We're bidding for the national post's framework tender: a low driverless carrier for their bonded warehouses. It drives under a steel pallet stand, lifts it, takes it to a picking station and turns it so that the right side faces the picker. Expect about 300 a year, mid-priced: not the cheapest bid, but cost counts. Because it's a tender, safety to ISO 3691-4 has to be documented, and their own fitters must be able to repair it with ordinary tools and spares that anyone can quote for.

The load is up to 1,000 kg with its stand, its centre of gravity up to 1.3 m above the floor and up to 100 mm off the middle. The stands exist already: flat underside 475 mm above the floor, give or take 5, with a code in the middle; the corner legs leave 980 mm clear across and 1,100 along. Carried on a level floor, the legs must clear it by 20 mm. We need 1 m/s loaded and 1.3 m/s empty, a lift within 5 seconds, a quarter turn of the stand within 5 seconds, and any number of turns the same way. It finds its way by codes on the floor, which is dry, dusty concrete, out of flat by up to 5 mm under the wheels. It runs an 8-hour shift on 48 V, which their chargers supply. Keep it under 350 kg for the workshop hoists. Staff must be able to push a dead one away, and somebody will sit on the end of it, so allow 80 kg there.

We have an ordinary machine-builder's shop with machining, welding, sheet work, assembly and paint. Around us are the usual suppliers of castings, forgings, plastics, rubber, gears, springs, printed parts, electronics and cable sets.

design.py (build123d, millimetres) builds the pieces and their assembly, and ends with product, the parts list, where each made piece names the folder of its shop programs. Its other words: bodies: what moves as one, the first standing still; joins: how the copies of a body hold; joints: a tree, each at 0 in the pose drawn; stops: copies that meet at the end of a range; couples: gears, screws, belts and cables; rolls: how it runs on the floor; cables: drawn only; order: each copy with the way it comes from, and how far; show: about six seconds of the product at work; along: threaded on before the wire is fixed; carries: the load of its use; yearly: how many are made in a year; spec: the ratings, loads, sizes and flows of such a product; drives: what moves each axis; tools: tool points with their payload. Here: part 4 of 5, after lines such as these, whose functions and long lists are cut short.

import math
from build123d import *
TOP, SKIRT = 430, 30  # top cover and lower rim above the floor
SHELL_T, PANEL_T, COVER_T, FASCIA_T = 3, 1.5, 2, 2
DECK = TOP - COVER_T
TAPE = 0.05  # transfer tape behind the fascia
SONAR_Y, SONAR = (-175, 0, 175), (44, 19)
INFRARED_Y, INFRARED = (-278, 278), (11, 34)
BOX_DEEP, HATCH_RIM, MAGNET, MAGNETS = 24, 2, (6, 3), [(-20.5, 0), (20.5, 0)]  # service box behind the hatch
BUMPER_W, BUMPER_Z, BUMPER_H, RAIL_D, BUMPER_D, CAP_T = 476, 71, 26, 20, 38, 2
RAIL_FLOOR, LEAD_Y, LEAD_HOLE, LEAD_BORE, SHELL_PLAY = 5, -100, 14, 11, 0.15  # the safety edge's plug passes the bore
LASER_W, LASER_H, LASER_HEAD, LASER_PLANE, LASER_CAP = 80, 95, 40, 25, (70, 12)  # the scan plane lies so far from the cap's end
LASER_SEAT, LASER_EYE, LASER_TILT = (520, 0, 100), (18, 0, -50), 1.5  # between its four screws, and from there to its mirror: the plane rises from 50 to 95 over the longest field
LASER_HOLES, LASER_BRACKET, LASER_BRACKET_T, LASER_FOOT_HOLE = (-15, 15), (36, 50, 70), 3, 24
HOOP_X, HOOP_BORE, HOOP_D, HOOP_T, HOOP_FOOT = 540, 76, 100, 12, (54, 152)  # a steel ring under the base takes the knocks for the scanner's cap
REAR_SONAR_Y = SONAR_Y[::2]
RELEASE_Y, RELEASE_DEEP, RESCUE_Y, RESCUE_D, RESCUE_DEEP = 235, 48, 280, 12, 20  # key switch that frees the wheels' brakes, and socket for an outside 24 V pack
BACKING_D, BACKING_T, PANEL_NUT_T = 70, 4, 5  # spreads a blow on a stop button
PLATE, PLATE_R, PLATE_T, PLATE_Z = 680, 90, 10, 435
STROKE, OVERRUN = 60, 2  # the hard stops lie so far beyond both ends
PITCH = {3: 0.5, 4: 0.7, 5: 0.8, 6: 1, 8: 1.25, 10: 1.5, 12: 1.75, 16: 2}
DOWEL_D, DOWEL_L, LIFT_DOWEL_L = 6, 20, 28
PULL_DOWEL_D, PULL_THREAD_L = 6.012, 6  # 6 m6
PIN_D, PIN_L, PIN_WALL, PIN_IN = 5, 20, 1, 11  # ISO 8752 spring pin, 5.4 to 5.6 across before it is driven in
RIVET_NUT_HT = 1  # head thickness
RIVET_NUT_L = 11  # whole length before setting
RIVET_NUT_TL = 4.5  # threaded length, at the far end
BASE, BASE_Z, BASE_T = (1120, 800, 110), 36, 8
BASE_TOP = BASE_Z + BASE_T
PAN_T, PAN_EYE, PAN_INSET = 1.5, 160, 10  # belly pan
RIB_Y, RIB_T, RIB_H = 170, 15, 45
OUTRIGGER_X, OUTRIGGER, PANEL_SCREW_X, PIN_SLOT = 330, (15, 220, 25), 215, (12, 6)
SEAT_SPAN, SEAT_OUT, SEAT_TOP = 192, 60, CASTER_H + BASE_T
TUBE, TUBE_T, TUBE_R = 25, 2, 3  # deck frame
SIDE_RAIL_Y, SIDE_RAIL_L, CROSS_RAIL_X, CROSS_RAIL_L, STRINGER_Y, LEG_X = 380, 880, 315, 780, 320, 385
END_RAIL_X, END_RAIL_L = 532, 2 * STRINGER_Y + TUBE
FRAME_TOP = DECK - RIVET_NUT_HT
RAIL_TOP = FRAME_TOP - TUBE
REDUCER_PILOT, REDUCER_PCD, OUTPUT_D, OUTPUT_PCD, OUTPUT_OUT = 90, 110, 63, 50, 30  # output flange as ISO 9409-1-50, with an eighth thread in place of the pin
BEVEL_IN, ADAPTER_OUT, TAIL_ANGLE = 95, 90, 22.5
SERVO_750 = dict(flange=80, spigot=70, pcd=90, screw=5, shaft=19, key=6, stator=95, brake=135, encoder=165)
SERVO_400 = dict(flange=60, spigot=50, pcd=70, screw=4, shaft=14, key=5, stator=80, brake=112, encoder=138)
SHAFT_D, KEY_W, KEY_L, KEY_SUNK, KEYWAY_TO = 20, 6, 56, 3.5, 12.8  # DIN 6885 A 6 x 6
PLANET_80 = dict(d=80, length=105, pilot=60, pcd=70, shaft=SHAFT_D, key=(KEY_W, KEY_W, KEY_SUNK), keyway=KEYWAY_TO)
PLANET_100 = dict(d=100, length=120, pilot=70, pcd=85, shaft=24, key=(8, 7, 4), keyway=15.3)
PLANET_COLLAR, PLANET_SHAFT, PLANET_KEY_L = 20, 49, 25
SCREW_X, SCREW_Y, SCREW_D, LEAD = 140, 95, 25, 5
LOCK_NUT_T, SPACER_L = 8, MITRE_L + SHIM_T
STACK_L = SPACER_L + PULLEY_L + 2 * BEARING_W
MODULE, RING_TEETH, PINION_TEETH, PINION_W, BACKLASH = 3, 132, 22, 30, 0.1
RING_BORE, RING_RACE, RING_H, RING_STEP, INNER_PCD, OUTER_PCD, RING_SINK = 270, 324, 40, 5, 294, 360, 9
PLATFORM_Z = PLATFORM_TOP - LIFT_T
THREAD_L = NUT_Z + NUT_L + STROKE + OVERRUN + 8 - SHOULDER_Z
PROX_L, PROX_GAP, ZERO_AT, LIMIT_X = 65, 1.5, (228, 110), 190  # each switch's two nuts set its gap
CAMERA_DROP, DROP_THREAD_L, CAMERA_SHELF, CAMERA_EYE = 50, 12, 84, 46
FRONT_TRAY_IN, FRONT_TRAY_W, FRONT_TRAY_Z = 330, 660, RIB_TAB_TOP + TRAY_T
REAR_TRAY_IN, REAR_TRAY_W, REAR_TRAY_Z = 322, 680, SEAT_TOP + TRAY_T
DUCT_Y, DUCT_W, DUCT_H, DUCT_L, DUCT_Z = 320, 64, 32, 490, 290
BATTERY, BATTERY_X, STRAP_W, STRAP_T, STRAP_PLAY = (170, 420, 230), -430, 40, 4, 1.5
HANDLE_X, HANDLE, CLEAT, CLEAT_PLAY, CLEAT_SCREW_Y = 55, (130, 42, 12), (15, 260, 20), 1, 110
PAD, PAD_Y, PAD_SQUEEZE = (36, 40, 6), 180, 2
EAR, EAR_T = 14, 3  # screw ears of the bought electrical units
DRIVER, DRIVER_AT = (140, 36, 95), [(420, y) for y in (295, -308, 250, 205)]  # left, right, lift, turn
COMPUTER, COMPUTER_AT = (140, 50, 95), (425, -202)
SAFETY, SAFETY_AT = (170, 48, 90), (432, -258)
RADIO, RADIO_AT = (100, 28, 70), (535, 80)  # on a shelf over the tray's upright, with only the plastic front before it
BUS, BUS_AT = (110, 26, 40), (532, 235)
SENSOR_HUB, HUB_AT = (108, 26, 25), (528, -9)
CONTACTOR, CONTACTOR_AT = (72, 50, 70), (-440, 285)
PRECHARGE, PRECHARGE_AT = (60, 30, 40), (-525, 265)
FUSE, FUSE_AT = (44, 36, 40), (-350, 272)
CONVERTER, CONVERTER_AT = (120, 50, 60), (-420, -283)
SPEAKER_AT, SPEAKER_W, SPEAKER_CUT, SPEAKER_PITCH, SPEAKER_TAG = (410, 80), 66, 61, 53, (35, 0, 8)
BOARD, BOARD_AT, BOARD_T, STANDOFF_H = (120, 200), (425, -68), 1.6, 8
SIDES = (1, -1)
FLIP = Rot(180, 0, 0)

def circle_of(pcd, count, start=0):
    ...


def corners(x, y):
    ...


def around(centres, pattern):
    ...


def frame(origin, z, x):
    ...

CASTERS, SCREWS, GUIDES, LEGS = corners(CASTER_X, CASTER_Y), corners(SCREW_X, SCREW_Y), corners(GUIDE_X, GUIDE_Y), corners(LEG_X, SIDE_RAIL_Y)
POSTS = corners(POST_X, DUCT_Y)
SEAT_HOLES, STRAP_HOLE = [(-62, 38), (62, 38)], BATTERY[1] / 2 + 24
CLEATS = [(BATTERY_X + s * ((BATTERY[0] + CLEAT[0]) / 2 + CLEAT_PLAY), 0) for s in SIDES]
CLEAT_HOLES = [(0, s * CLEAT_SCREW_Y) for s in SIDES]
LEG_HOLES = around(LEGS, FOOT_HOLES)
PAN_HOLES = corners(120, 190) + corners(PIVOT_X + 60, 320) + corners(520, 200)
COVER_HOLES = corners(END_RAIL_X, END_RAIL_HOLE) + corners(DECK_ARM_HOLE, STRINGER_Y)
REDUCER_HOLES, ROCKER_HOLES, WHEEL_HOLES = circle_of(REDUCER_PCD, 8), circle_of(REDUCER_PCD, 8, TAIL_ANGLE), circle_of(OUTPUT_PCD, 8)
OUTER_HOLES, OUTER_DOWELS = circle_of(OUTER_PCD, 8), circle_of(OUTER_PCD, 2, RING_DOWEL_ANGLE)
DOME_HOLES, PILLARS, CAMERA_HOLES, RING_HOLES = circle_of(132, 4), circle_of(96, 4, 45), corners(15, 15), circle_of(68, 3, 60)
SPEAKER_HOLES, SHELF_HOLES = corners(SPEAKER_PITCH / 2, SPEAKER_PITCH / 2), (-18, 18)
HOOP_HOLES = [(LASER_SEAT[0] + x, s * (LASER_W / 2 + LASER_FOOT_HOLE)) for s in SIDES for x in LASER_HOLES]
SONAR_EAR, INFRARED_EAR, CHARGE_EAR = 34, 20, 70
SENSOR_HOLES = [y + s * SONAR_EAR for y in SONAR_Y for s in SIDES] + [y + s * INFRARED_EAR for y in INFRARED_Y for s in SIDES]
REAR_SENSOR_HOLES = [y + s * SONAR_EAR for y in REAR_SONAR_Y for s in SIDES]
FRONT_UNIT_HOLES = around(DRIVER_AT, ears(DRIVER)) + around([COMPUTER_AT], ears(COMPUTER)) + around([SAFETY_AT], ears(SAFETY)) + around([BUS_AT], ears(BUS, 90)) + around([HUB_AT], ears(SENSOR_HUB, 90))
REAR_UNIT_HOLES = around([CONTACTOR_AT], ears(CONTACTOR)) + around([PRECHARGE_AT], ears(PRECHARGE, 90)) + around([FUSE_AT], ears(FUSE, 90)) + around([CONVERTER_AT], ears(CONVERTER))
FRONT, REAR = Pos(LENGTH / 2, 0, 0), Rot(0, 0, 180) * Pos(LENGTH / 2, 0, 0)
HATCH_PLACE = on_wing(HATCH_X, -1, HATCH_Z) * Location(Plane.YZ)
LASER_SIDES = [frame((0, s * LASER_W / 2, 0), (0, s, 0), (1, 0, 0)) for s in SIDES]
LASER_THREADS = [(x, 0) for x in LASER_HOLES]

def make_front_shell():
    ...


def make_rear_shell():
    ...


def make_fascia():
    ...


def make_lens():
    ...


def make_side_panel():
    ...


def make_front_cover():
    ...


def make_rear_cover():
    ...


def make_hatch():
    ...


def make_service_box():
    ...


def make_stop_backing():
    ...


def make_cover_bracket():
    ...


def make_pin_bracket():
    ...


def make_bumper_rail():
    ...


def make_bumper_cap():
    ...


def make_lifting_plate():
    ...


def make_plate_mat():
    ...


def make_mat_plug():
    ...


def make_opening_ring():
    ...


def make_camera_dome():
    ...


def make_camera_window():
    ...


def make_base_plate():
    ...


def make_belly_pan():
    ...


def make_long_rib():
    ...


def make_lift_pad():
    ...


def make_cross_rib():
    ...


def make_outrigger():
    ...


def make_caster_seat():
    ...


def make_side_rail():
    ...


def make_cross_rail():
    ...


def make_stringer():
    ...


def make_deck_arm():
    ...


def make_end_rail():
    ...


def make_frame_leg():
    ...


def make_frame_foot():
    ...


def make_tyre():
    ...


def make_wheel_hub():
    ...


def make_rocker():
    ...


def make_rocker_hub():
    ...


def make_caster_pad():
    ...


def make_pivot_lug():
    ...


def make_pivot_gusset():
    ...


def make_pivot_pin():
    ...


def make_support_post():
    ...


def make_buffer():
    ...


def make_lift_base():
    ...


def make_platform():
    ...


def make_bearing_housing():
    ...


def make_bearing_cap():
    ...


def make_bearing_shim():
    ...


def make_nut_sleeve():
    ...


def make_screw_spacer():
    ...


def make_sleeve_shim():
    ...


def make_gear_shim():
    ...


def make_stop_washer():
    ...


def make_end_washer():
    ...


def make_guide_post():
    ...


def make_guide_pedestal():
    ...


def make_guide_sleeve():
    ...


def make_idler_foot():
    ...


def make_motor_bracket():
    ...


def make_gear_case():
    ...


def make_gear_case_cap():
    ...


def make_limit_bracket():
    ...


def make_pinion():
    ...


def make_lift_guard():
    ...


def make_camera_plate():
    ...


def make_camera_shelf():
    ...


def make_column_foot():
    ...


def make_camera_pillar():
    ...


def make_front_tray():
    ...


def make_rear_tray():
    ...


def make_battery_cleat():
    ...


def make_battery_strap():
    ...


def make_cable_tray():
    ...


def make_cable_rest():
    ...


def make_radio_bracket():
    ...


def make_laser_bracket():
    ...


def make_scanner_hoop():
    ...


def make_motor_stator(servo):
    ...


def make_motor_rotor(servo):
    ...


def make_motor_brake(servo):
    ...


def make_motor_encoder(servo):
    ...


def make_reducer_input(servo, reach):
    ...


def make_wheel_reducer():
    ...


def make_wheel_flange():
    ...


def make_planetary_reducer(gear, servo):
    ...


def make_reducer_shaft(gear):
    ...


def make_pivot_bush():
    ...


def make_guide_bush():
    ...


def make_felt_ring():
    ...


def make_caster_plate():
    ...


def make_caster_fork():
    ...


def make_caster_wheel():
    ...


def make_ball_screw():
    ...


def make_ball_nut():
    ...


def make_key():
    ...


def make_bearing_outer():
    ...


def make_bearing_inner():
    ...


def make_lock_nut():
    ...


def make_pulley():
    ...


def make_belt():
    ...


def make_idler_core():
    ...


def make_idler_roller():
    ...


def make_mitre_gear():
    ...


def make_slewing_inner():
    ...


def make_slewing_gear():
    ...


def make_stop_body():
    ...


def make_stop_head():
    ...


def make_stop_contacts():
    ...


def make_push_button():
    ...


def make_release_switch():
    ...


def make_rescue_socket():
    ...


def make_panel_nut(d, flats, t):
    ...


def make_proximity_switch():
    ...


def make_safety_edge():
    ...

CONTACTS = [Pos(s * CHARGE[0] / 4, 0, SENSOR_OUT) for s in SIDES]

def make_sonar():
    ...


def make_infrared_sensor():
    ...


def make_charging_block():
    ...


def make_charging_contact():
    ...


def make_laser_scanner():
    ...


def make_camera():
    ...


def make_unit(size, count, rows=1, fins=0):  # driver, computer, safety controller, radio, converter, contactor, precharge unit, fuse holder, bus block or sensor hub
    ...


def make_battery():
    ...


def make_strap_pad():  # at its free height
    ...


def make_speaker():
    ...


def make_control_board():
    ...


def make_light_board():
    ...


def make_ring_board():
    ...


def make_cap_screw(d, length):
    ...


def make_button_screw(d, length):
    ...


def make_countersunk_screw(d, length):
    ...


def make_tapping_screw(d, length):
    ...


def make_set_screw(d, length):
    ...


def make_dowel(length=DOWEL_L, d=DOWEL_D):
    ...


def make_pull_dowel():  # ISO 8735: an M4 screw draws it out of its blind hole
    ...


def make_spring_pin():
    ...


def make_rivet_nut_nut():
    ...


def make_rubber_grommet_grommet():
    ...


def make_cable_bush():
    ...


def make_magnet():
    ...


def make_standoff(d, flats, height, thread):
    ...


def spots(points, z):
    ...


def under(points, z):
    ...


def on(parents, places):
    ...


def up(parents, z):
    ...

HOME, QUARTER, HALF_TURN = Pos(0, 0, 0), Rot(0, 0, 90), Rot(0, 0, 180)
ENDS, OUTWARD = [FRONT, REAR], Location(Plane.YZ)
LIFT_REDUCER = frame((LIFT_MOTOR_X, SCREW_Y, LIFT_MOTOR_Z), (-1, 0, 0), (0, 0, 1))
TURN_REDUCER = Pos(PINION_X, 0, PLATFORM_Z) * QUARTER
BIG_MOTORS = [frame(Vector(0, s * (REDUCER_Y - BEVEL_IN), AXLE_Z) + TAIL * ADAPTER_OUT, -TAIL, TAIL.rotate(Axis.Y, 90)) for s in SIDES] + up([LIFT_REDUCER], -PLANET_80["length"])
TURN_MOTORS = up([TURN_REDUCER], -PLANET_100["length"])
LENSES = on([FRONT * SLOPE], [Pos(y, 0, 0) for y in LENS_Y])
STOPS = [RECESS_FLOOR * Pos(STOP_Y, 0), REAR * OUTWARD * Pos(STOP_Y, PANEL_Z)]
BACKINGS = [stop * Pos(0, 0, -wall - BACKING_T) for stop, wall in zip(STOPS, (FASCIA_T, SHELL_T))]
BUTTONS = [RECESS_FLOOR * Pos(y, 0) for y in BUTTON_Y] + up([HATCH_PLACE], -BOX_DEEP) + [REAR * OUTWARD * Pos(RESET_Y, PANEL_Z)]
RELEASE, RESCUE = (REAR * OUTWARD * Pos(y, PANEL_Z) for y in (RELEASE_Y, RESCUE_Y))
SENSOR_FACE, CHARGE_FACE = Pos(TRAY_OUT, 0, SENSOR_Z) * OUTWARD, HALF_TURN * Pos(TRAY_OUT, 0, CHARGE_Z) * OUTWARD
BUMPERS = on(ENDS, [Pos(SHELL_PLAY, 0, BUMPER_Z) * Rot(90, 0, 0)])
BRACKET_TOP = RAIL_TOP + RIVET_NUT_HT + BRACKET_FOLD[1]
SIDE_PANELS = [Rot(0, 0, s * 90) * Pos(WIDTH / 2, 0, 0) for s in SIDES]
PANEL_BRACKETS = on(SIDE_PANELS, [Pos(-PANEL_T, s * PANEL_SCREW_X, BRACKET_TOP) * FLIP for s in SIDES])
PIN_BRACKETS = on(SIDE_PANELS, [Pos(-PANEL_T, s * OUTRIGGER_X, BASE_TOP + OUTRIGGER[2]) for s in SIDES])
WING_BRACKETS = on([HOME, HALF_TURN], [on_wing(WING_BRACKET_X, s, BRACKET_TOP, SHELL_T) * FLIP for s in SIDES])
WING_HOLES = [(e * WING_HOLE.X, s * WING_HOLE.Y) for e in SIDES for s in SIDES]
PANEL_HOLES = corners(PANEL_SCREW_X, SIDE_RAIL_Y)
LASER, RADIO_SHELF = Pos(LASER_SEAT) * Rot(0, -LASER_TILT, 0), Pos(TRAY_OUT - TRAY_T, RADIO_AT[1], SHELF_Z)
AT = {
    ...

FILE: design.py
    "Precharge unit": [Pos(*PRECHARGE_AT, REAR_TRAY_Z) * QUARTER],
    "Main fuse": [Pos(*FUSE_AT, REAR_TRAY_Z) * QUARTER],
    "Converter": spots([CONVERTER_AT], REAR_TRAY_Z),
    "Unit screw": up(spots(FRONT_UNIT_HOLES, FRONT_TRAY_Z) + spots(REAR_UNIT_HOLES, REAR_TRAY_Z), EAR_T + 0.5),
    "Speaker": [Pos(*SPEAKER_AT, FRONT_TRAY_Z) * Rot(0, 0, -90)],
    "Speaker screw": spots(around([SPEAKER_AT], SPEAKER_HOLES), FRONT_TRAY_Z + EAR_T),
    "Ultrasonic sensor": [SENSOR_FACE * Pos(y, 0) for y in SONAR_Y] + [HALF_TURN * SENSOR_FACE * Pos(y, 0) for y in REAR_SONAR_Y],
    "Infrared sensor": [SENSOR_FACE * Pos(y, 0) for y in INFRARED_Y],
    "Sensor screw": [SENSOR_FACE * Pos(y, 0, EAR_T) for y in SENSOR_HOLES] + [HALF_TURN * SENSOR_FACE * Pos(y, 0, EAR_T) for y in REAR_SENSOR_HOLES],
    "Laser bracket": [Pos(LASER_SEAT[0], s * LASER_W / 2, BASE_TOP) * Rot(0, 0, s * 90) for s in SIDES],
    "Scanner hoop": [Pos(0, 0, BASE_Z - HOOP_T)],
    "Laser bracket screw": spots(HOOP_HOLES, BASE_TOP + LASER_BRACKET_T),
    "Laser scanner": [LASER],
    "Laser screw": on(on([LASER], LASER_SIDES), spots(LASER_THREADS, LASER_BRACKET_T)),
    "Charging block": [CHARGE_FACE],
    "Plus contact": [CHARGE_FACE * CONTACTS[0]],
    "Minus contact": [CHARGE_FACE * CONTACTS[1]],
    "Charging block screw": [CHARGE_FACE * Pos(s * CHARGE_EAR, 0, EAR_T) for s in SIDES],
    "Battery cleat": spots(CLEATS, REAR_TRAY_Z + CLEAT[2] / 2),
    "Cleat screw": under(around(CLEATS, CLEAT_HOLES), SEAT_TOP),
    "Battery": [Pos(BATTERY_X, 0, REAR_TRAY_Z)],
    "Strap pad": [Pos(BATTERY_X, s * PAD_Y, REAR_TRAY_Z + BATTERY[2] - PAD[2]) for s in SIDES],
    "Battery strap": [Pos(BATTERY_X, 0, REAR_TRAY_Z) * QUARTER],
    "Strap screw": [Pos(BATTERY_X, s * STRAP_HOLE, REAR_TRAY_Z + STRAP_T) for s in SIDES],
    "Cable tray": [Pos(0, s * DUCT_Y, DUCT_Z) * Rot(0, 0, -90) for s in SIDES],
    "Cable tray screw": spots(POSTS, DUCT_Z + PANEL_T),
    "Frame foot": spots(LEGS, BASE_TOP),
    "Frame leg": spots(LEGS, BASE_TOP + BASE_T),
    "Side rail": [turn * Pos(0, SIDE_RAIL_Y, RAIL_TOP - TUBE / 2) for turn in (HOME, HALF_TURN)],
    "Cross rail": [Pos(s * CROSS_RAIL_X, 0, FRAME_TOP - TUBE / 2) * QUARTER for s in SIDES],
    "Stringer": [Pos(0, s * STRINGER_Y, FRAME_TOP - TUBE / 2) for s in SIDES],
    "Deck arm": on([HOME, HALF_TURN], [Pos(CROSS_RAIL_X + TUBE / 2, s * STRINGER_Y, FRAME_TOP - TUBE / 2) for s in SIDES]),
    "End rail": [Pos(s * END_RAIL_X, 0, FRAME_TOP - TUBE / 2) * QUARTER for s in SIDES],
    "Rivet nut": spots(PANEL_HOLES + WING_HOLES, RAIL_TOP) + spots(COVER_HOLES, FRAME_TOP),
    "Frame screw": under(LEG_HOLES, BASE_Z),
    "Side panel": SIDE_PANELS,
    "Panel bracket": PANEL_BRACKETS,
    "Pin bracket": PIN_BRACKETS,
    "Shell bracket": WING_BRACKETS,
    "Panel pin": spots(corners(OUTRIGGER_X, SIDE_RAIL_Y), BASE_TOP + OUTRIGGER[2] + PIN_L - PIN_IN),
    "Panel screw": spots(PANEL_HOLES, BRACKET_TOP),
    "Shell screw": spots(WING_HOLES, BRACKET_TOP),
    "Front shell": [FRONT],
    "Rear shell": [REAR],
    "Fascia": [FRONT * Pos(TAPE, 0, 0)],
    "Status lens": LENSES[1:2],
    "Indicator lens": LENSES[::2],
    "Light board": up(LENSES, -SHELL_T - BOARD_T),
    "Stop backing": BACKINGS,
    "Stop button body": STOPS,
    "Stop button head": STOPS,
    "Stop button nut": on(BACKINGS, [FLIP]),
    "Stop button contacts": STOPS,
    "Push button": BUTTONS,
    "Button nut": on(BUTTONS[:3], [Pos(0, 0, -FASCIA_T) * FLIP]) + on(BUTTONS[3:], [Pos(0, 0, -SHELL_T) * FLIP]),
    "Release switch": [RELEASE],
    "Release switch nut": up([RELEASE], -SHELL_T - PANEL_NUT_T),
    "Rescue socket": [RESCUE],
    "Rescue socket nut": up([RESCUE], -SHELL_T - PANEL_NUT_T),
    "Service box": [HATCH_PLACE],
    "Hatch": [HATCH_PLACE],
    "Magnet": on([HATCH_PLACE], under(MAGNETS, -SHELL_T - HATCH_RIM) + spots(MAGNETS, -SHELL_T - HATCH_RIM)),
    "Bumper rail": BUMPERS,
    "Bumper screw": on(ENDS, [OUTWARD * Pos(s * RIB_Y, BUMPER_Z, SHELL_PLAY + RAIL_FLOOR) for s in SIDES]),
    "Cable bush": on(ENDS, [OUTWARD * Pos(LEAD_Y, BUMPER_Z, SHELL_PLAY) * FLIP]),
    "Safety edge": BUMPERS,
    "Bumper cap": on(BUMPERS, [Pos(0, 0, BUMPER_W / 2), Pos(0, 0, -BUMPER_W / 2 - CAP_T)]),
    "Front cover": [Pos(0, 0, DECK)],
    "Rear cover": [HALF_TURN * Pos(0, 0, DECK)],
    "Cover screw": spots(COVER_HOLES, TOP),
    "Belly pan": [Pos(0, 0, BASE_Z - PAN_T)],
    "Belly pan screw": under(PAN_HOLES, BASE_Z - PAN_T),
}

if __name__ == "__main__":
    assembly = Compound(children=[
        *on(AT["Base plate"], [make_base_plate()]),  # Base plate
        *on(AT["Long rib"], [make_long_rib()]),  # Long rib
        *on(AT["Cross rib"], [make_cross_rib()]),  # Cross rib
        *on(AT["Lift pad"], [make_lift_pad()]),  # Lift pad
        *on(AT["Outrigger"], [make_outrigger()]),  # Outrigger
        *on(AT["Pivot gusset"], [make_pivot_gusset()]),  # Pivot gusset
        *on(AT["Pivot lug"], [make_pivot_lug()]),  # Pivot lug
        *on(AT["Caster seat"], [make_caster_seat()]),  # Caster seat
        *on(AT["Caster plate"], [make_caster_plate()]),  # Caster plate
        *on(AT["Caster fork"], [make_caster_fork()]),  # Caster fork
        *on(AT["Caster wheel"], [make_caster_wheel()]),  # Caster wheel
        *on(AT["Caster screw"], [make_cap_screw(8, 16)]),  # Caster screw
        *on(AT["Support post"], [make_support_post()]),  # Support post
        *on(AT["Post screw"], [make_button_screw(6, 20)]),  # Post screw
        *on(AT["Buffer"], [make_buffer()]),  # Buffer
        *on(AT["Rocker"], [make_rocker()]),  # Rocker
        *on(AT["Rocker hub"], [make_rocker_hub()]),  # Rocker hub
        *on(AT["Caster pad"], [make_caster_pad()]),  # Caster pad
        *on(AT["Pivot bush"], [make_pivot_bush()]),  # Pivot bush
        *on(AT["Pivot pin"], [make_pivot_pin()]),  # Pivot pin
        *on(AT["Wheel reducer"], [make_wheel_reducer()]),  # Wheel reducer
        *on(AT["Wheel reducer flange"], [make_wheel_flange()]),  # Wheel reducer flange
        *on(AT["Wheel reducer input"], [make_reducer_input(SERVO_750, ADAPTER_OUT - 16)]),  # Wheel reducer input
        *on(AT["Wheel reducer screw"], [make_button_screw(8, 30)]),  # Wheel reducer screw
        *on(AT["Wheel hub"], [make_wheel_hub()]),  # Wheel hub
        *on(AT["Tyre"], [make_tyre()]),  # Tyre
        *on(AT["Wheel screw"], [make_cap_screw(6, 20)]),  # Wheel screw
        *on(AT["Motor stator"], [make_motor_stator(SERVO_750)]),  # Motor stator
        *on(AT["Motor rotor"], [make_motor_rotor(SERVO_750)]),  # Motor rotor
        *on(AT["Motor brake"], [make_motor_brake(SERVO_750)]),  # Motor brake
        *on(AT["Motor encoder"], [make_motor_encoder(SERVO_750)]),  # Motor encoder
        *on(AT["Motor screw"], [make_cap_screw(5, 20)]),  # Motor screw
        *on(AT["Lift base"], [make_lift_base()]),  # Lift base
        *on(AT["Lift dowel"], [make_dowel(LIFT_DOWEL_L)]),  # Lift dowel
        *on(AT["Lift base screw"], [make_cap_screw(8, 30)]),  # Lift base screw
        *on(AT["Ball screw"], [make_ball_screw()]),  # Ball screw
        *on(AT["Ball nut"], [make_ball_nut()]),  # Ball nut
        *on(AT["Ball nut screw"], [make_cap_screw(6, 20)]),  # Ball nut screw
        *on(AT["Nut sleeve"], [make_nut_sleeve()]),  # Nut sleeve
        *on(AT["Sleeve shim"], [make_sleeve_shim()]),  # Sleeve shim
        *on(AT["Key"], [make_key()]),  # Key
        *on(AT["Mitre gear"], [make_mitre_gear()]),  # Mitre gear
        *on(AT["Gear shim"], [make_gear_shim()]),  # Gear shim
        *on(AT["Felt ring"], [make_felt_ring()]),  # Felt ring
        *on(AT["Gear case"], [make_gear_case()]),  # Gear case
        *on(AT["Gear case screw"], [make_button_screw(4, 10)]),  # Gear case screw
        *on(AT["Gear case cap"], [make_gear_case_cap()]),  # Gear case cap
        *on(AT["Case cap screw"], [make_tapping_screw(4.2, 16)]),  # Case cap screw
        *on(AT["Screw spacer"], [make_screw_spacer()]),  # Screw spacer
        *on(AT["Pulley"], [make_pulley()]),  # Pulley
        *on(AT["Bearing inner ring"], [make_bearing_inner()]),  # Bearing inner ring
        *on(AT["Bearing outer ring"], [make_bearing_outer()]),  # Bearing outer ring
        *on(AT["Lock nut"], [make_lock_nut()]),  # Lock nut
        *on(AT["Bearing housing"], [make_bearing_housing()]),  # Bearing housing
        *on(AT["Bearing shim"], [make_bearing_shim()]),  # Bearing shim
        *on(AT["Bearing cap"], [make_bearing_cap()]),  # Bearing cap
        *on(AT["Housing screw"], [make_cap_screw(6, 25)]),  # Housing screw
        *on(AT["Timing belt"], [make_belt()]),  # Timing belt
        *on(AT["Idler foot"], [make_idler_foot()]),  # Idler foot
        *on(AT["Idler core"], [make_idler_core()]),  # Idler core
        *on(AT["Idler roller"], [make_idler_roller()]),  # Idler roller
        *on(AT["Idler screw"], [make_cap_screw(8, 55)]),  # Idler screw
        *on(AT["Idler foot screw"], [make_cap_screw(8, 20)]),  # Idler foot screw
        *on(AT["Motor bracket"], [make_motor_bracket()]),  # Motor bracket
        *on(AT["Bracket dowel"], [make_pull_dowel()]),  # Bracket dowel
        *on(AT["Motor bracket screw"], [make_cap_screw(8, 20)]),  # Motor bracket screw
        *on(AT["Lift reducer"], [make_planetary_reducer(PLANET_80, SERVO_750)]),  # Lift reducer
        *on(AT["Lift reducer shaft"], [make_reducer_shaft(PLANET_80)]),  # Lift reducer shaft
        *on(AT["Lift reducer input"], [make_reducer_input(SERVO_750, PLANET_80["length"] - 25)]),  # Lift reducer input
        *on(AT["Lift reducer screw"], [make_cap_screw(6, 20)]),  # Lift reducer screw
        *on(AT["End washer"], [make_end_washer()]),  # End washer
        *on(AT["End screw"], [make_button_screw(6, 16)]),  # End screw
        *on(AT["Guide pedestal"], [make_guide_pedestal()]),  # Guide pedestal
        *on(AT["Guide post"], [make_guide_post()]),  # Guide post
        *on(AT["Guide post screw"], [make_cap_screw(16, 200)]),  # Guide post screw
        *on(AT["Stop washer"], [make_stop_washer()]),  # Stop washer
        *on(AT["Stop washer screw"], [make_cap_screw(12, 30)]),  # Stop washer screw
        *on(AT["Platform"], [make_platform()]),  # Platform
        *on(AT["Sleeve screw"], [make_cap_screw(6, 20)]),  # Sleeve screw
        *on(AT["Guide sleeve"], [make_guide_sleeve()]),  # Guide sleeve
        *on(AT["Guide bush"], [make_guide_bush()]),  # Guide bush
        *on(AT["Guide bush screw"], [make_cap_screw(5, 20)]),  # Guide bush screw
        *on(AT["Slewing inner ring"], [make_slewing_inner()]),  # Slewing inner ring
        *on(AT["Slewing gear ring"], [make_slewing_gear()]),  # Slewing gear ring
        *on(AT["Ring dowel"], [make_dowel()]),  # Ring dowel
        *on(AT["Ring screw"], [make_cap_screw(8, 45)]),  # Ring screw
        *on(AT["Turn reducer"], [make_planetary_reducer(PLANET_100, SERVO_400)]),  # Turn reducer
        *on(AT["Turn reducer shaft"], [make_reducer_shaft(PLANET_100)]),  # Turn reducer shaft
        *on(AT["Turn reducer input"], [make_reducer_input(SERVO_400, PLANET_100["length"] - 25)]),  # Turn reducer input
        *on(AT["Turn reducer screw"], [make_button_screw(6, 25)]),  # Turn reducer screw
        *on(AT["Turn motor stator"], [make_motor_stator(SERVO_400)]),  # Turn motor stator
        *on(AT["Turn motor rotor"], [make_motor_rotor(SERVO_400)]),  # Turn motor rotor
        *on(AT["Turn motor brake"], [make_motor_brake(SERVO_400)]),  # Turn motor brake
        *on(AT["Turn motor encoder"], [make_motor_encoder(SERVO_400)]),  # Turn motor encoder
        *on(AT["Turn motor screw"], [make_cap_screw(4, 20)]),  # Turn motor screw
        *on(AT["Pinion"], [make_pinion()]),  # Pinion
        *on(AT["Lift guard"], [make_lift_guard()]),  # Lift guard
        *on(AT["Guard screw"], [make_button_screw(4, 10)]),  # Guard screw
        *on(AT["Lifting plate"], [make_lifting_plate()]),  # Lifting plate
        *on(AT["Plate dowel"], [make_dowel()]),  # Plate dowel
        *on(AT["Plate screw"], [make_countersunk_screw(8, 25)]),  # Plate screw
        *on(AT["Plate mat"], [make_plate_mat()]),  # Plate mat
        *on(AT["Mat plug"], [make_mat_plug()]),  # Mat plug
        *on(AT["Opening ring"], [make_opening_ring()]),  # Opening ring
        *on(AT["Opening ring screw"], [make_button_screw(4, 10)]),  # Opening ring screw
        *on(AT["Zero flag screw"], [make_set_screw(10, 10)]),  # Zero flag screw
        *on(AT["Limit bracket"], [make_limit_bracket()]),  # Limit bracket
        *on(AT["Limit bracket screw"], [make_cap_screw(5, 20)]),  # Limit bracket screw
        *on(AT["Proximity switch"], [make_proximity_switch()]),  # Proximity switch
        *on(AT["Switch nut"], [make_panel_nut(12, 17, 4)]),  # Switch nut
        *on(AT["Column foot"], [make_column_foot()]),  # Column foot
        *on(AT["Column dowel"], [make_dowel()]),  # Column dowel
        *on(AT["Camera plate"], [make_camera_plate()]),  # Camera plate
        *on(AT["Camera shelf"], [make_camera_shelf()]),  # Camera shelf
        *on(AT["Shelf standoff"], [make_standoff(5, 8, CAMERA_DROP, DROP_THREAD_L)]),  # Shelf standoff
        *on(AT["Camera"], [make_camera()]),  # Camera

        *on(AT["Grommet"], [make_rubber_grommet_grommet()]),  # Grommet
        *on(AT["Camera screw"], [make_cap_screw(3, 8)]),  # Camera screw
        *on(AT["Camera pillar"], [make_camera_pillar()]),  # Camera pillar
        *on(AT["Pillar screw"], [make_cap_screw(5, 12)]),  # Pillar screw
        *on(AT["Column screw"], [make_cap_screw(5, 12)]),  # Column screw
        *on(AT["Cable rest"], [make_cable_rest()]),  # Cable rest
        *on(AT["Cable rest screw"], [make_cap_screw(5, 12)]),  # Cable rest screw
        *on(AT["Ring board"], [make_ring_board()]),  # Ring board
        *on(AT["Camera dome"], [make_camera_dome()]),  # Camera dome
        *on(AT["Camera window"], [make_camera_window()]),  # Camera window
        *on(AT["Dome screw"], [make_tapping_screw(4.2, 16)]),  # Dome screw
        *on(AT["Control board"], [make_control_board()]),  # Control board
        *on(AT["Standoff"], [make_standoff(3, 5.5, STANDOFF_H, 6)]),  # Standoff
        *on(AT["Board screw"], [make_cap_screw(3, 6)]),  # Board screw
        *on(AT["Front tray"], [make_front_tray()]),  # Front tray
        *on(AT["Rear tray"], [make_rear_tray()]),  # Rear tray
        *on(AT["Tray screw"], [make_cap_screw(6, 12)]),  # Tray screw
        *on(AT["Servo driver"], [make_unit(DRIVER, 7, fins=10)]),  # Servo driver
        *on(AT["Navigation computer"], [make_unit(COMPUTER, 5, fins=10)]),  # Navigation computer
        *on(AT["Safety controller"], [make_unit(SAFETY, 10, rows=2)]),  # Safety controller
        *on(AT["Radio bracket"], [make_radio_bracket()]),  # Radio bracket
        *on(AT["Radio bracket screw"], [make_cap_screw(5, 8)]),  # Radio bracket screw
        *on(AT["Radio"], [make_unit(RADIO, 1)]),  # Radio
        *on(AT["Radio screw"], [make_cap_screw(4, 8)]),  # Radio screw
        *on(AT["Bus block"], [make_unit(BUS, 6)]),  # Bus block
        *on(AT["Sensor hub"], [make_unit(SENSOR_HUB, 6)]),  # Sensor hub
        *on(AT["Contactor"], [make_unit(CONTACTOR, 4)]),  # Contactor
        *on(AT["Precharge unit"], [make_unit(PRECHARGE, 2)]),  # Precharge unit
        *on(AT["Main fuse"], [make_unit(FUSE, 2)]),  # Main fuse
        *on(AT["Converter"], [make_unit(CONVERTER, 2, fins=8)]),  # Converter
        *on(AT["Unit screw"], [make_cap_screw(4, 8)]),  # Unit screw
        *on(AT["Speaker"], [make_speaker()]),  # Speaker
        *on(AT["Speaker screw"], [make_cap_screw(4, 10)]),  # Speaker screw
        *on(AT["Ultrasonic sensor"], [make_sonar()]),  # Ultrasonic sensor
        *on(AT["Infrared sensor"], [make_infrared_sensor()]),  # Infrared sensor
        *on(AT["Sensor screw"], [make_cap_screw(4, 8)]),  # Sensor screw
        *on(AT["Laser bracket"], [make_laser_bracket()]),  # Laser bracket
        *on(AT["Scanner hoop"], [make_scanner_hoop()]),  # Scanner hoop
        *on(AT["Laser bracket screw"], [make_cap_screw(5, 20)]),  # Laser bracket screw
        *on(AT["Laser scanner"], [make_laser_scanner()]),  # Laser scanner
        *on(AT["Laser screw"], [make_cap_screw(5, 10)]),  # Laser screw
        *on(AT["Charging block"], [make_charging_block()]),  # Charging block
        *on(AT["Plus contact"], [make_charging_contact()]),  # Plus contact
        *on(AT["Minus contact"], [make_charging_contact()]),  # Minus contact
        *on(AT["Charging block screw"], [make_cap_screw(4, 8)]),  # Charging block screw
        *on(AT["Battery cleat"], [make_battery_cleat()]),  # Battery cleat
        *on(AT["Cleat screw"], [make_button_screw(6, 16)]),  # Cleat screw
        *on(AT["Battery"], [make_battery()]),  # Battery
        *on(AT["Strap pad"], [make_strap_pad()]),  # Strap pad
        *on(AT["Battery strap"], [make_battery_strap()]),  # Battery strap
        *on(AT["Strap screw"], [make_cap_screw(6, 16)]),  # Strap screw
        *on(AT["Cable tray"], [make_cable_tray()]),  # Cable tray
        *on(AT["Cable tray screw"], [make_button_screw(6, 12)]),  # Cable tray screw
        *on(AT["Frame foot"], [make_frame_foot()]),  # Frame foot
        *on(AT["Frame leg"], [make_frame_leg()]),  # Frame leg
        *on(AT["Side rail"], [make_side_rail()]),  # Side rail
        *on(AT["Cross rail"], [make_cross_rail()]),  # Cross rail
        *on(AT["Stringer"], [make_stringer()]),  # Stringer
        *on(AT["Deck arm"], [make_deck_arm()]),  # Deck arm
        *on(AT["End rail"], [make_end_rail()]),  # End rail
        *on(AT["Rivet nut"], [make_rivet_nut_nut()]),  # Rivet nut
        *on(AT["Frame screw"], [make_button_screw(8, 16)]),  # Frame screw
        *on(AT["Side panel"], [make_side_panel()]),  # Side panel
        *on(AT["Panel bracket"], [make_cover_bracket()]),  # Panel bracket
        *on(AT["Pin bracket"], [make_pin_bracket()]),  # Pin bracket
        *on(AT["Shell bracket"], [make_cover_bracket()]),  # Shell bracket
        *on(AT["Panel pin"], [make_spring_pin()]),  # Panel pin
        *on(AT["Panel screw"], [make_button_screw(4, 16)]),  # Panel screw
        *on(AT["Shell screw"], [make_button_screw(4, 16)]),  # Shell screw
        *on(AT["Front shell"], [make_front_shell()]),  # Front shell
        *on(AT["Rear shell"], [make_rear_shell()]),  # Rear shell
        *on(AT["Fascia"], [make_fascia()]),  # Fascia
        *on(AT["Status lens"], [make_lens()]),  # Status lens
        *on(AT["Indicator lens"], [make_lens()]),  # Indicator lens
        *on(AT["Light board"], [make_light_board()]),  # Light board
        *on(AT["Stop backing"], [make_stop_backing()]),  # Stop backing
        *on(AT["Stop button body"], [make_stop_body()]),  # Stop button body
        *on(AT["Stop button head"], [make_stop_head()]),  # Stop button head
        *on(AT["Stop button nut"], [make_panel_nut(22, 27, PANEL_NUT_T)]),  # Stop button nut
        *on(AT["Stop button contacts"], [make_stop_contacts()]),  # Stop button contacts
        *on(AT["Push button"], [make_push_button()]),  # Push button
        *on(AT["Button nut"], [make_panel_nut(22, 26, 2.5)]),  # Button nut
        *on(AT["Release switch"], [make_release_switch()]),  # Release switch
        *on(AT["Release switch nut"], [make_panel_nut(22, 27, PANEL_NUT_T)]),  # Release switch nut
        *on(AT["Rescue socket"], [make_rescue_socket()]),  # Rescue socket
        *on(AT["Rescue socket nut"], [make_panel_nut(RESCUE_D, 17, PANEL_NUT_T)]),  # Rescue socket nut
        *on(AT["Service box"], [make_service_box()]),  # Service box
        *on(AT["Hatch"], [make_hatch()]),  # Hatch
        *on(AT["Magnet"], [make_magnet()]),  # Magnet
        *on(AT["Bumper rail"], [make_bumper_rail()]),  # Bumper rail
        *on(AT["Bumper screw"], [make_cap_screw(6, 20)]),  # Bumper screw
        *on(AT["Cable bush"], [make_cable_bush()]),  # Cable bush
        *on(AT["Safety edge"], [make_safety_edge()]),  # Safety edge
        *on(AT["Bumper cap"], [make_bumper_cap()]),  # Bumper cap
        *on(AT["Front cover"], [make_front_cover()]),  # Front cover
        *on(AT["Rear cover"], [make_rear_cover()]),  # Rear cover
        *on(AT["Cover screw"], [make_button_screw(4, 16)]),  # Cover screw
        *on(AT["Belly pan"], [make_belly_pan()]),  # Belly pan
        *on(AT["Belly pan screw"], [make_button_screw(5, 8)]),  # Belly pan screw
    ])


# ======== The product: pieces


def every(*names):
    return [f"{name}-{k + 1}" for name in names for k in range(len(AT[name]))]


def share(k, count, *names):
    """The copies that belong to the k-th of so many like units."""
    return [copy for name in names for copy in every(name)[k * len(AT[name]) // count:(k + 1) * len(AT[name]) // count]]


def made(material, finish, *names):
    return {name: {"folder": name.lower().replace(" ", "_"), "material": material, "finish": finish} for name in names}


def bought(name, material, finish, grams, threads=()):
    return {"bought": name, "material": material, "finish": finish, "grams": grams, **({"threads": list(threads)} if threads else {})}


def threads(points, d, top, length, place=HOME, male=False, pitch=None):
    return [{"male": male, "d": d, "pitch": pitch or PITCH[d], "from": (place * Pos(x, y, top)).position, "to": (place * Pos(x, y, top - length)).position} for x, y in points]


def motor_threads(servo, face):
    return threads(circle_of(servo["pcd"], 4, 45), servo["screw"], 0, 14, face)


def servo_pieces(prefix, name, grams):
    parts = (("stator", "aluminium", "black paint"), ("rotor", "steel", "bright steel"), ("brake", "steel", "dark grey paint"), ("encoder", "PA6", "black plastic"))
    return {f"{prefix} {part}": bought(name, material, finish, g) for (part, material, finish), g in zip(parts, grams)}


def planetary_pieces(prefix, name, gear, servo, grams):
    return {prefix: bought(name, "steel", "grey steel", grams[0], threads(circle_of(gear["pcd"], 4, 45), 6, 0, 14) + motor_threads(servo, Pos(0, 0, -gear["length"]) * FLIP)),
            f"{prefix} shaft": bought(name, "steel", "bright steel", grams[1], threads(AXIS, 6, PLANET_SHAFT, 16)),
            f"{prefix} input": bought(name, "steel", "bright steel", 170)}


AXIS = [(0, 0)]
STEEL, ORANGE = "mild steel S235", "#e8690f paint"
DRY_BUSH = "mild steel strip with sintered bronze and PTFE lining"
WHEEL_GEAR = "right-angle bevel-planetary reducer size 90, 20:1, flange output on taper roller bearings for 4.5 kN radial, 110 N m, 176 peak"
CASTER = "twin-wheel swivel castor 75, trail 35, plate 100 x 100, polyurethane, 500 kg"
BALL_SCREW = f"ball screw and nut 25 x 5, thread {THREAD_L} long, ends machined to order, 16.9 kN"
BEARING = "angular contact ball bearing 7204 B 2RS, 20 x 47 x 14"
IDLER = "smooth belt idler 40 x 30 on two ball bearings"
SLEWING_RING = "four-point slewing bearing 270 x 402 x 45, sealed, outer gear module 3, 132 teeth"
STOP_BUTTON = "emergency stop button 22 mm, low 46 mm head, twist release, 2 NC"
DOCK = "charging contact block, two poles, 60 V 40 A"
KEY_SWITCH = "key switch for a 22 mm hole, 2 positions, key held when on, 2 NO"
POWER_SOCKET = "keyed two-pole panel socket M12 x 1, 24 V 8 A"
FASTENERS = {  # all screws in metal are set with medium threadlocker
    "Caster screw": "ISO4762 M8x16", "Post screw": "ISO7380 M6x20", "Wheel reducer screw": "ISO7380 M8x30", "Wheel screw": "ISO4762 M6x20", "Motor screw": "ISO4762 M5x20",
    "Lift base screw": "ISO4762 M8x30", "Ball nut screw": "ISO4762 M6x20", "Stop washer screw": "ISO4762 M12x30", "Housing screw": "ISO4762 M6x25", "Idler screw": "ISO4762 M8x55",
    "Idler foot screw": "ISO4762 M8x20", "Motor bracket screw": "ISO4762 M8x20", "Lift reducer screw": "ISO4762 M6x20", "End screw": "ISO7380 M6x16", "Guide post screw": "ISO4762 M16x200",
    "Sleeve screw": "ISO4762 M6x20", "Guide bush screw": "ISO4762 M5x20", "Ring screw": "ISO4762 M8x45", "Turn reducer screw": "ISO7380 M6x25", "Turn motor screw": "ISO4762 M4x20",
    "Plate screw": "ISO10642 M8x25", "Opening ring screw": "ISO7380 M4x10", "Zero flag screw": "ISO4026 M10x10", "Limit bracket screw": "ISO4762 M5x20", "Camera screw": "ISO4762 M3x8",
    "Pillar screw": "ISO4762 M5x12", "Column screw": "ISO4762 M5x12", "Dome screw": "TAPPING 4.2x16", "Board screw": "ISO4762 M3x6", "Tray screw": "ISO4762 M6x12",
    "Unit screw": "ISO4762 M4x8", "Speaker screw": "ISO4762 M4x10", "Sensor screw": "ISO4762 M4x8", "Laser bracket screw": "ISO4762 M5x20", "Laser screw": "ISO4762 M5x10",
    "Charging block screw": "ISO4762 M4x8", "Strap screw": "ISO4762 M6x16", "Cable tray screw": "ISO7380 M6x12", "Frame screw": "ISO7380 M8x16", "Panel screw": "ISO7380 M4x16",
    "Shell screw": "ISO7380 M4x16", "Bumper screw": "ISO4762 M6x20", "Cover screw": "ISO7380 M4x16", "Belly pan screw": "ISO7380 M5x8", "Guard screw": "ISO7380 M4x10",
    "Cable rest screw": "ISO4762 M5x12", "Gear case screw": "ISO7380 M4x10", "Case cap screw": "TAPPING 4.2x16", "Radio bracket screw": "ISO4762 M5x8", "Radio screw": "ISO4762 M4x8",
    "Cleat screw": "ISO7380 M6x16",
}
PIECES = {
    **made("ABS", ORANGE, "Front shell", "Rear shell"),
    **made("PA12", ORANGE, "Hatch"),
    **made("steel DC01", "#541420 paint", "Side panel", "Panel bracket", "Pin bracket"),
    **made("aluminium 5052-H32", "#55565c paint", "Front cover", "Rear cover"),
    **made("steel DC01", "zinc steel", "Shell bracket", "Cable tray", "Cable rest", "Laser bracket", "Radio bracket"),
    **made("steel DC01", "black paint", "Lift guard"),
    **made(STEEL, "black paint", "Scanner hoop"),
    **made("ABS", "#26282b plastic", "Fascia"),
    "Status lens": {"folder": "lens", "material": "acrylic", "finish": "#b4ffd2 plastic"},
    "Indicator lens": {"folder": "lens", "material": "acrylic", "finish": "#1a1d20 plastic"},
    **made("PA12", "black plastic", "Service box", "Gear case", "Gear case cap"),
    **made("ABS", "black plastic", "Opening ring"),
    **made("PC", "#d8d8d4 plastic", "Camera dome"),  # opal: the ring light shines through it
    **made("acrylic", "clear", "Camera window"),
    **made("aluminium 6061-T6", "#2c2d31 paint", "Lifting plate"),
    **made("aluminium 6063-T6", "black paint", "Bumper rail"),
    **made("aluminium 6061-T6", "aluminium", "Nut sleeve", "Guide pedestal", "Guide sleeve", "Camera pillar", "Support post", "Battery cleat"),
    **made("aluminium 5052-H32", "aluminium", "Front tray", "Rear tray", "Belly pan", "Battery strap"),
    **made("rubber NBR", "#70727c rubber", "Plate mat", "Mat plug"),
    **made("rubber NBR", "black rubber", "Buffer", "Bumper cap"),
    **made("rubber PU", "#e08a1e rubber", "Tyre"),  # polyurethane, 92 Shore A
    **made("structural steel S355", "dark grey paint", "Base plate", "Long rib", "Cross rib", "Lift pad", "Pivot gusset", "Pivot lug", "Rocker", "Rocker hub", "Caster pad"),
    **made(STEEL, "dark grey paint", "Outrigger", "Caster seat", "Frame foot", "Frame leg", "Side rail", "Cross rail", "Stringer", "Deck arm", "End rail"),
    **made(STEEL, "zinc steel", "Lift base", "Platform", "Bearing cap", "End washer", "Idler foot", "Motor bracket", "Limit bracket", "Camera plate", "Camera shelf", "Column foot", "Stop backing"),
    **made("structural steel S355", "zinc steel", "Stop washer"),
    **made("steel C45", "zinc steel", "Wheel hub"),
    **made("steel C45", "blackened steel", "Bearing housing", "Screw spacer"),
    **made("alloy steel 42CrMo4", "blackened steel", "Pinion"),
    **made("hardened shaft steel", "ground steel", "Pivot pin", "Guide post"),
    **made("stainless steel 304", "stainless steel", "Sleeve shim", "Gear shim", "Bearing shim"),
    **made("FR4", "green plastic", "Control board", "Light board", "Ring board"),
    **servo_pieces("Motor", "servo motor 48 V 750 W, 3000 rpm, 2.39 N m, with 24 V 11 W spring brake and safety-rated absolute encoder with sine tracks", (1900, 650, 750, 150)),
    **servo_pieces("Turn motor", "servo motor 48 V 400 W, 3000 rpm, 1.27 N m, with 24 V 7 W spring brake and absolute encoder", (950, 330, 420, 100)),
    "Wheel reducer": bought(WHEEL_GEAR, "steel", "grey steel", 3900, threads(REDUCER_HOLES, 8, 0, 13) + motor_threads(SERVO_750, frame((ADAPTER_OUT, 0, -BEVEL_IN), (1, 0, 0), (0, 1, 0)))),
    "Wheel reducer flange": bought(WHEEL_GEAR, "steel", "bright steel", 1500, threads(WHEEL_HOLES, 6, OUTPUT_OUT, 14)),
    "Wheel reducer input": bought(WHEEL_GEAR, "steel", "bright steel", 190),
    **planetary_pieces("Lift reducer", "planetary reducer size 80, 12:1, 110 N m", PLANET_80, SERVO_750, (1900, 700)),
    **planetary_pieces("Turn reducer", "planetary reducer size 100, 70:1, output on taper roller bearings for 4.5 kN radial, 140 N m, 220 peak", PLANET_100, SERVO_400, (3100, 1050)),
    "Pivot bush": bought("flanged composite bush 25 x 28 x 21.5, flange 35", DRY_BUSH, "tin-plated steel", 24),
    "Guide bush": bought("wrapped composite bush 30 x 34 x 30", DRY_BUSH, "tin-plated steel", 45),
    "Felt ring": bought("felt sealing ring 44 x 54 x 4", "felt", "light grey rubber", 1.1),
    "Caster plate": bought(CASTER, "steel", "zinc steel", 600),
    "Caster fork": bought(CASTER, "steel", "zinc steel", 700),
    "Caster wheel": bought(CASTER, "polyurethane", "dark grey plastic", 280),
    "Ball screw": bought(BALL_SCREW, "bearing steel", "bright steel", 920, threads(AXIS, SHAFT_D, 2 - STACK_L, LOCK_NUT_T + 4, male=True, pitch=1)),
    "Ball nut": bought(BALL_SCREW, "bearing steel", "grey steel", 368),
    "Key": bought("parallel key DIN6885 A 6 x 6 x 56, steel C45", "steel C45", "bright steel", 15),
    "Mitre gear": bought("mitre bevel gear module 2.5, 24 teeth, bore 20 with keyway, hardened", "steel C45", "blackened steel", 340),
    "Pulley": bought("timing pulley HTD 5M, 32 teeth, 25 mm belt, bore 20, keyway", "steel", "blackened steel", 390),
    "Timing belt": {**bought("timing belt round-tooth 5 mm, 25 wide, endless, 1200 long, 240 teeth", "rubber", "black rubber", 102), "flexible": True},
    "Bearing inner ring": bought(BEARING, "bearing steel", "ground steel", 60),
    "Bearing outer ring": bought(BEARING, "bearing steel", "ground steel", 50),
    "Lock nut": bought("slotted bearing lock nut M20 x 1, self-locking", "steel", "blackened steel", 28, threads(AXIS, SHAFT_D, 0, LOCK_NUT_T, pitch=1)),
    "Idler core": bought(IDLER, "steel", "bright steel", 80),
    "Idler roller": bought(IDLER, "aluminium", "aluminium", 110),
    "Slewing inner ring": bought(SLEWING_RING, "alloy steel 42CrMo4", "grey steel", 7600),
    "Slewing gear ring": bought(SLEWING_RING, "alloy steel 42CrMo4", "grey steel", 11400, threads(OUTER_HOLES, 8, RING_H, 20)),
    "Proximity switch": bought("inductive proximity switch M12 x 1, 4 mm, ferrous targets, PNP, 24 V", "brass", "nickel", 30, threads(AXIS, 12, PROX_L, PROX_L, male=True, pitch=1)),
    "Switch nut": bought("hex lock nut M12x1, 17 across flats, 4 high", "brass", "nickel", 4.6, threads(AXIS, 12, 4, 4, pitch=1)),
    "Camera": bought("code-reading camera with a 60 degree lens, sharp from 70 to 130 mm, power over Ethernet, 3 W", "aluminium", "black paint", 150, threads(CAMERA_HOLES, 3, 0, 7)),
    "Standoff": bought("brass hexagon standoff M3, male-female, 8 high", "brass", "brass", 2, threads(AXIS, 3, 0, 6, male=True) + threads(AXIS, 3, STANDOFF_H, 6)),
    "Shelf standoff": bought("brass hexagon standoff M5, male-female, 50 high", "brass", "brass", 23, threads(AXIS, 5, 0, DROP_THREAD_L, male=True) + threads(AXIS, 5, CAMERA_DROP, DROP_THREAD_L)),
    "Servo driver": bought("servo driver 48 V, 20 A rated, 60 A peak, CAN, two-channel safe torque off, quick-stop and brake-release inputs, encoder tracks looped out, brake fed from the 24 V logic supply", "aluminium", "dark grey paint", 550),
    "Navigation computer": bought("fanless navigation computer 24 V 20 W with inertial unit, CAN and four powered Ethernet ports", "aluminium", "aluminium", 800),
    "Safety controller": bought("programmable two-channel safety controller 24 V 7 W, PL d, with a two-axis speed and direction monitor, inputs for 8.2 kohm edges, field selection outputs and CAN", "PA6", "yellow plastic", 520),
    "Radio": bought("wireless LAN client with built-in aerials, power over Ethernet, 4 W", "ABS", "light grey plastic", 180),
    "Bus block": bought("two-pole distribution terminal block 60 V 150 A with four fused ways", "PA6", "grey plastic", 260),
    "Sensor hub": bought("passive sensor junction box, five ways, 24 V and CAN", "PA6", "yellow plastic", 90),
    "Contactor": bought("DC contactor 60 V 150 A with mirror contact, coil 24 V 4 W", "PA6", "black plastic", 450),
    "Precharge unit": bought("precharge unit 60 V: relay with a 24 V coil and mirror contact, fuse, 22 ohm 50 W resistor", "PA6", "grey plastic", 90),
    "Main fuse": bought("fuse holder 58 V with 100 A fuse", "PA6", "red plastic", 110),
    "Converter": bought("DC converter 48 V to 24 V, 200 W, with output diode", "aluminium", "aluminium", 550),
    "Speaker": bought("loudspeaker in a 66 square frame, 8 ohm, 5 W", "steel", "black paint", 190),
    "Ultrasonic sensor": bought("ultrasonic range sensor 24 V 0.5 W, CAN", "ABS", "black plastic", 45),
    "Infrared sensor": bought("infrared range sensor 24 V 0.5 W, CAN", "ABS", "#3a0a08 plastic", 30),
    "Laser scanner": bought("safety laser scanner 80 x 80 x 95, 24 V 6 W, PL d, protective fields to 4 m, eight field sets chosen by paired inputs, two switching outputs (OSSD) and Ethernet", "aluminium", "black paint", 800,
                            [thread for side in LASER_SIDES for thread in threads(LASER_THREADS, 5, 0, 9, side)]),
    "Charging block": bought(DOCK, "PA6", "black plastic", 200),
    **{f"{pole} contact": bought(DOCK, "copper", "copper", 96) for pole in ("Plus", "Minus")},
    "Battery": bought("lithium iron phosphate battery 48 V 40 Ah with two handles, protection board, shunt, thermistors, a switched charging inlet and a 10 A fused outlet", "steel", "#2d4f86 paint", 22000),
    "Stop button body": bought(STOP_BUTTON, "PA6", "black plastic", 14, threads(AXIS, 22, -0.5, 12.5, male=True, pitch=1.5)),
    "Stop button head": bought(STOP_BUTTON, "PA6", "#a8242c plastic", 14),
    "Stop button nut": bought(STOP_BUTTON, "PA6", "grey plastic", 4, threads(AXIS, 22, PANEL_NUT_T, PANEL_NUT_T, pitch=1.5)),
    "Stop button contacts": bought(STOP_BUTTON, "PA6", "grey plastic", 28),
    "Push button": bought("momentary push button for a 22 mm hole, raised cap, 24 V 5 A", "PA6", "#8c2428 plastic", 20, threads(AXIS, 22, 0, 30, male=True, pitch=1)),
    "Button nut": bought("hex lock nut M22x1, 26 across flats, 2.5 high", "brass", "nickel", 4, threads(AXIS, 22, 2.5, 2.5, pitch=1)),
    "Release switch": bought(KEY_SWITCH, "PA6", "black plastic", 45, threads(AXIS, 22, 0, 16, male=True, pitch=1.5)),
    "Release switch nut": bought(KEY_SWITCH, "PA6", "grey plastic", 2.5, threads(AXIS, 22, PANEL_NUT_T, PANEL_NUT_T, pitch=1.5)),
    "Rescue socket": bought(POWER_SOCKET, "brass", "nickel", 14, threads(AXIS, RESCUE_D, 0, RESCUE_DEEP, male=True, pitch=1)),
    "Rescue socket nut": bought(POWER_SOCKET, "brass", "nickel", 5.5, threads(AXIS, RESCUE_D, PANEL_NUT_T, PANEL_NUT_T, pitch=1)),
    "Safety edge": bought("safety switching edge 25 x 18 with clip-in foot, 476 long, monitored by an 8.2 kohm end resistor", "rubber EPDM", "black rubber", 200),
    "Rivet nut": bought("blind rivet nut M4, flat head, sheet 0.5-3, steel", "zinc steel", "zinc steel", 1.4, threads(AXIS, 4, RIVET_NUT_HT - RIVET_NUT_L + RIVET_NUT_TL, RIVET_NUT_TL)),
    "Grommet": {**bought("rubber grommet for a 12 mm hole, 12 x 8, 3 mm panel", "rubber", "black rubber", 1.03), "flexible": True},
    "Cable bush": bought("push-in cable bush for a 14 mm hole, bore 11", "PA6", "black plastic", 0.5),
    "Strap pad": bought("self-adhesive cellular rubber pad 36 x 40 x 6", "foam", "black rubber", 1.5),
    "Magnet": {"bought": "MAGNET 6x3"},
    "Lift dowel": {"bought": "ISO2338 6x28"},
    "Bracket dowel": bought("pull dowel ISO 8735 6 x 20, hardened, with M4 inside thread and air flat", "steel", "ground steel", 3.7, threads(AXIS, 4, DOWEL_L, PULL_THREAD_L)),
    **{name: {"bought": "ISO2338 6x20"} for name in ("Column dowel", "Ring dowel", "Plate dowel")},
    "Panel pin": bought("slotted spring pin ISO 8752 5 x 20, heavy duty, 17.54 kN", "spring steel", "oiled spring steel", 1.82),
    **{name: {"bought": size} for name, size in FASTENERS.items()},
}

# ======== Bodies, joints and joins

UP, DOWN, AHEAD, BEHIND, LEFT, RIGHT = (0, 0, 1), (0, 0, -1), (1, 0, 0), (-1, 0, 0), (0, 1, 0), (0, -1, 0)
HATCH_OUT = HATCH_PLACE.z_axis.direction
MOTOR_CASE = ("Motor stator", "Motor brake", "Motor encoder")
TURN_MOTOR_CASE = ("Turn motor stator", "Turn motor brake", "Turn motor encoder")
WHEEL_RATIO, LIFT_RATIO, TURN_RATIO = 20, 12, 70


def hinge(name, parent, place, axis=None):
    return {"name": name, "type": "hinge", "on": parent, "moves": name, "at": place.position, "axis": axis or place.z_axis.direction}


BODIES = {
    "chassis": [],
    "platform": every("Platform", "Nut sleeve", "Ball nut", "Ball nut screw", "Sleeve shim", "Sleeve screw", "Guide sleeve", "Guide bush", "Guide bush screw", "Slewing inner ring", "Ring dowel", "Ring screw",
                      "Turn reducer", "Turn reducer screw", *TURN_MOTOR_CASE, "Turn motor screw", "Lift guard", "Guard screw") + share(2, 3, "Proximity switch", "Switch nut"),
    "turntable": every("Slewing gear ring", "Lifting plate", "Plate dowel", "Plate screw", "Plate mat", "Mat plug", "Opening ring", "Opening ring screw", "Zero flag screw"),
    "pinion": ["Pinion-1", "Turn reducer shaft-1", "End washer-2", "End screw-2"],
    "turn rotor": every("Turn motor rotor", "Turn reducer input"),
    "lift shaft": ["Lift reducer shaft-1", "Mitre gear-2", "Gear shim-2", "End washer-1", "End screw-1"],
    "lift rotor": ["Motor rotor-3", "Lift reducer input-1"],
    "hatch": ["Hatch-1", *share(1, 2, "Magnet")],
}
JOINTS = [
    {"name": "lift", "type": "slide", "on": "chassis", "moves": "platform", "at": (0, 0, PLATFORM_Z), "axis": UP, "range": [-OVERRUN, STROKE + OVERRUN]},
    hinge("turntable", "platform", Pos(0, 0, PLATE_Z - RING_H / 2)),
    hinge("pinion", "platform", TURN_REDUCER),
    hinge("turn rotor", "platform", TURN_MOTORS[0]),
    hinge("lift shaft", "chassis", LIFT_REDUCER),
    hinge("lift rotor", "chassis", BIG_MOTORS[2]),
    {"name": "hatch", "type": "slide", "on": "chassis", "moves": "hatch", "at": HATCH_PLACE.position, "axis": HATCH_OUT, "range": [0, 40], "loose": True},  # it sticks on its magnets
]
COUPLES = [
    {"follows": "screw 1", "drive": "lift", "ratio": -360 / LEAD, "between": ["Ball screw-1", "Ball nut-1"], "unit": True},
    *[{"follows": f"screw {n}", "drive": "screw 1", "between": [f"Pulley-{n}", "Pulley-1"], "belt": "Timing belt-1"} for n in (2, 3, 4)],
    *[{"follows": f"idler {n}", "drive": "screw 1", "between": [f"Idler roller-{n}", "Pulley-1"], "belt": "Timing belt-1", "crossed": True} for n in (1, 2)],
    {"follows": "lift shaft", "drive": "screw 1", "ratio": -1, "between": ["Mitre gear-2", "Mitre gear-1"]},
    {"follows": "lift rotor", "drive": "lift shaft", "ratio": LIFT_RATIO, "between": ["Lift reducer input-1", "Lift reducer shaft-1"], "unit": True},
    {"follows": "pinion", "drive": "turntable", "ratio": -RING_TEETH / PINION_TEETH, "between": ["Pinion-1", "Slewing gear ring-1"]},
    {"follows": "turn rotor", "drive": "pinion", "ratio": TURN_RATIO, "between": ["Turn reducer input-1", "Turn reducer shaft-1"], "unit": True},
]
DRIVES = [
    {"joint": "lift", "by": ["Motor stator-3", "Motor rotor-3"], "rated": 16000, "peak": 24000, "speed": 20, "brake": True},  # the driver limits the torque to what the belt carries
    {"joint": "turntable", "by": ["Turn motor stator-1", "Turn motor rotor-1"], "rated": 420, "peak": 630, "speed": 30, "brake": True},  # the driver limits the torque to what the pinion's key carries
]
END_STOPS = [{"joint": "lift", "at": -OVERRUN, "between": ["Guide sleeve-1", "Guide pedestal-1"]}, {"joint": "lift", "at": STROKE + OVERRUN, "between": ["Guide sleeve-1", "Stop washer-1"]}]
CASTER_ON = ["left carrier", "chassis", "chassis", "right carrier"]
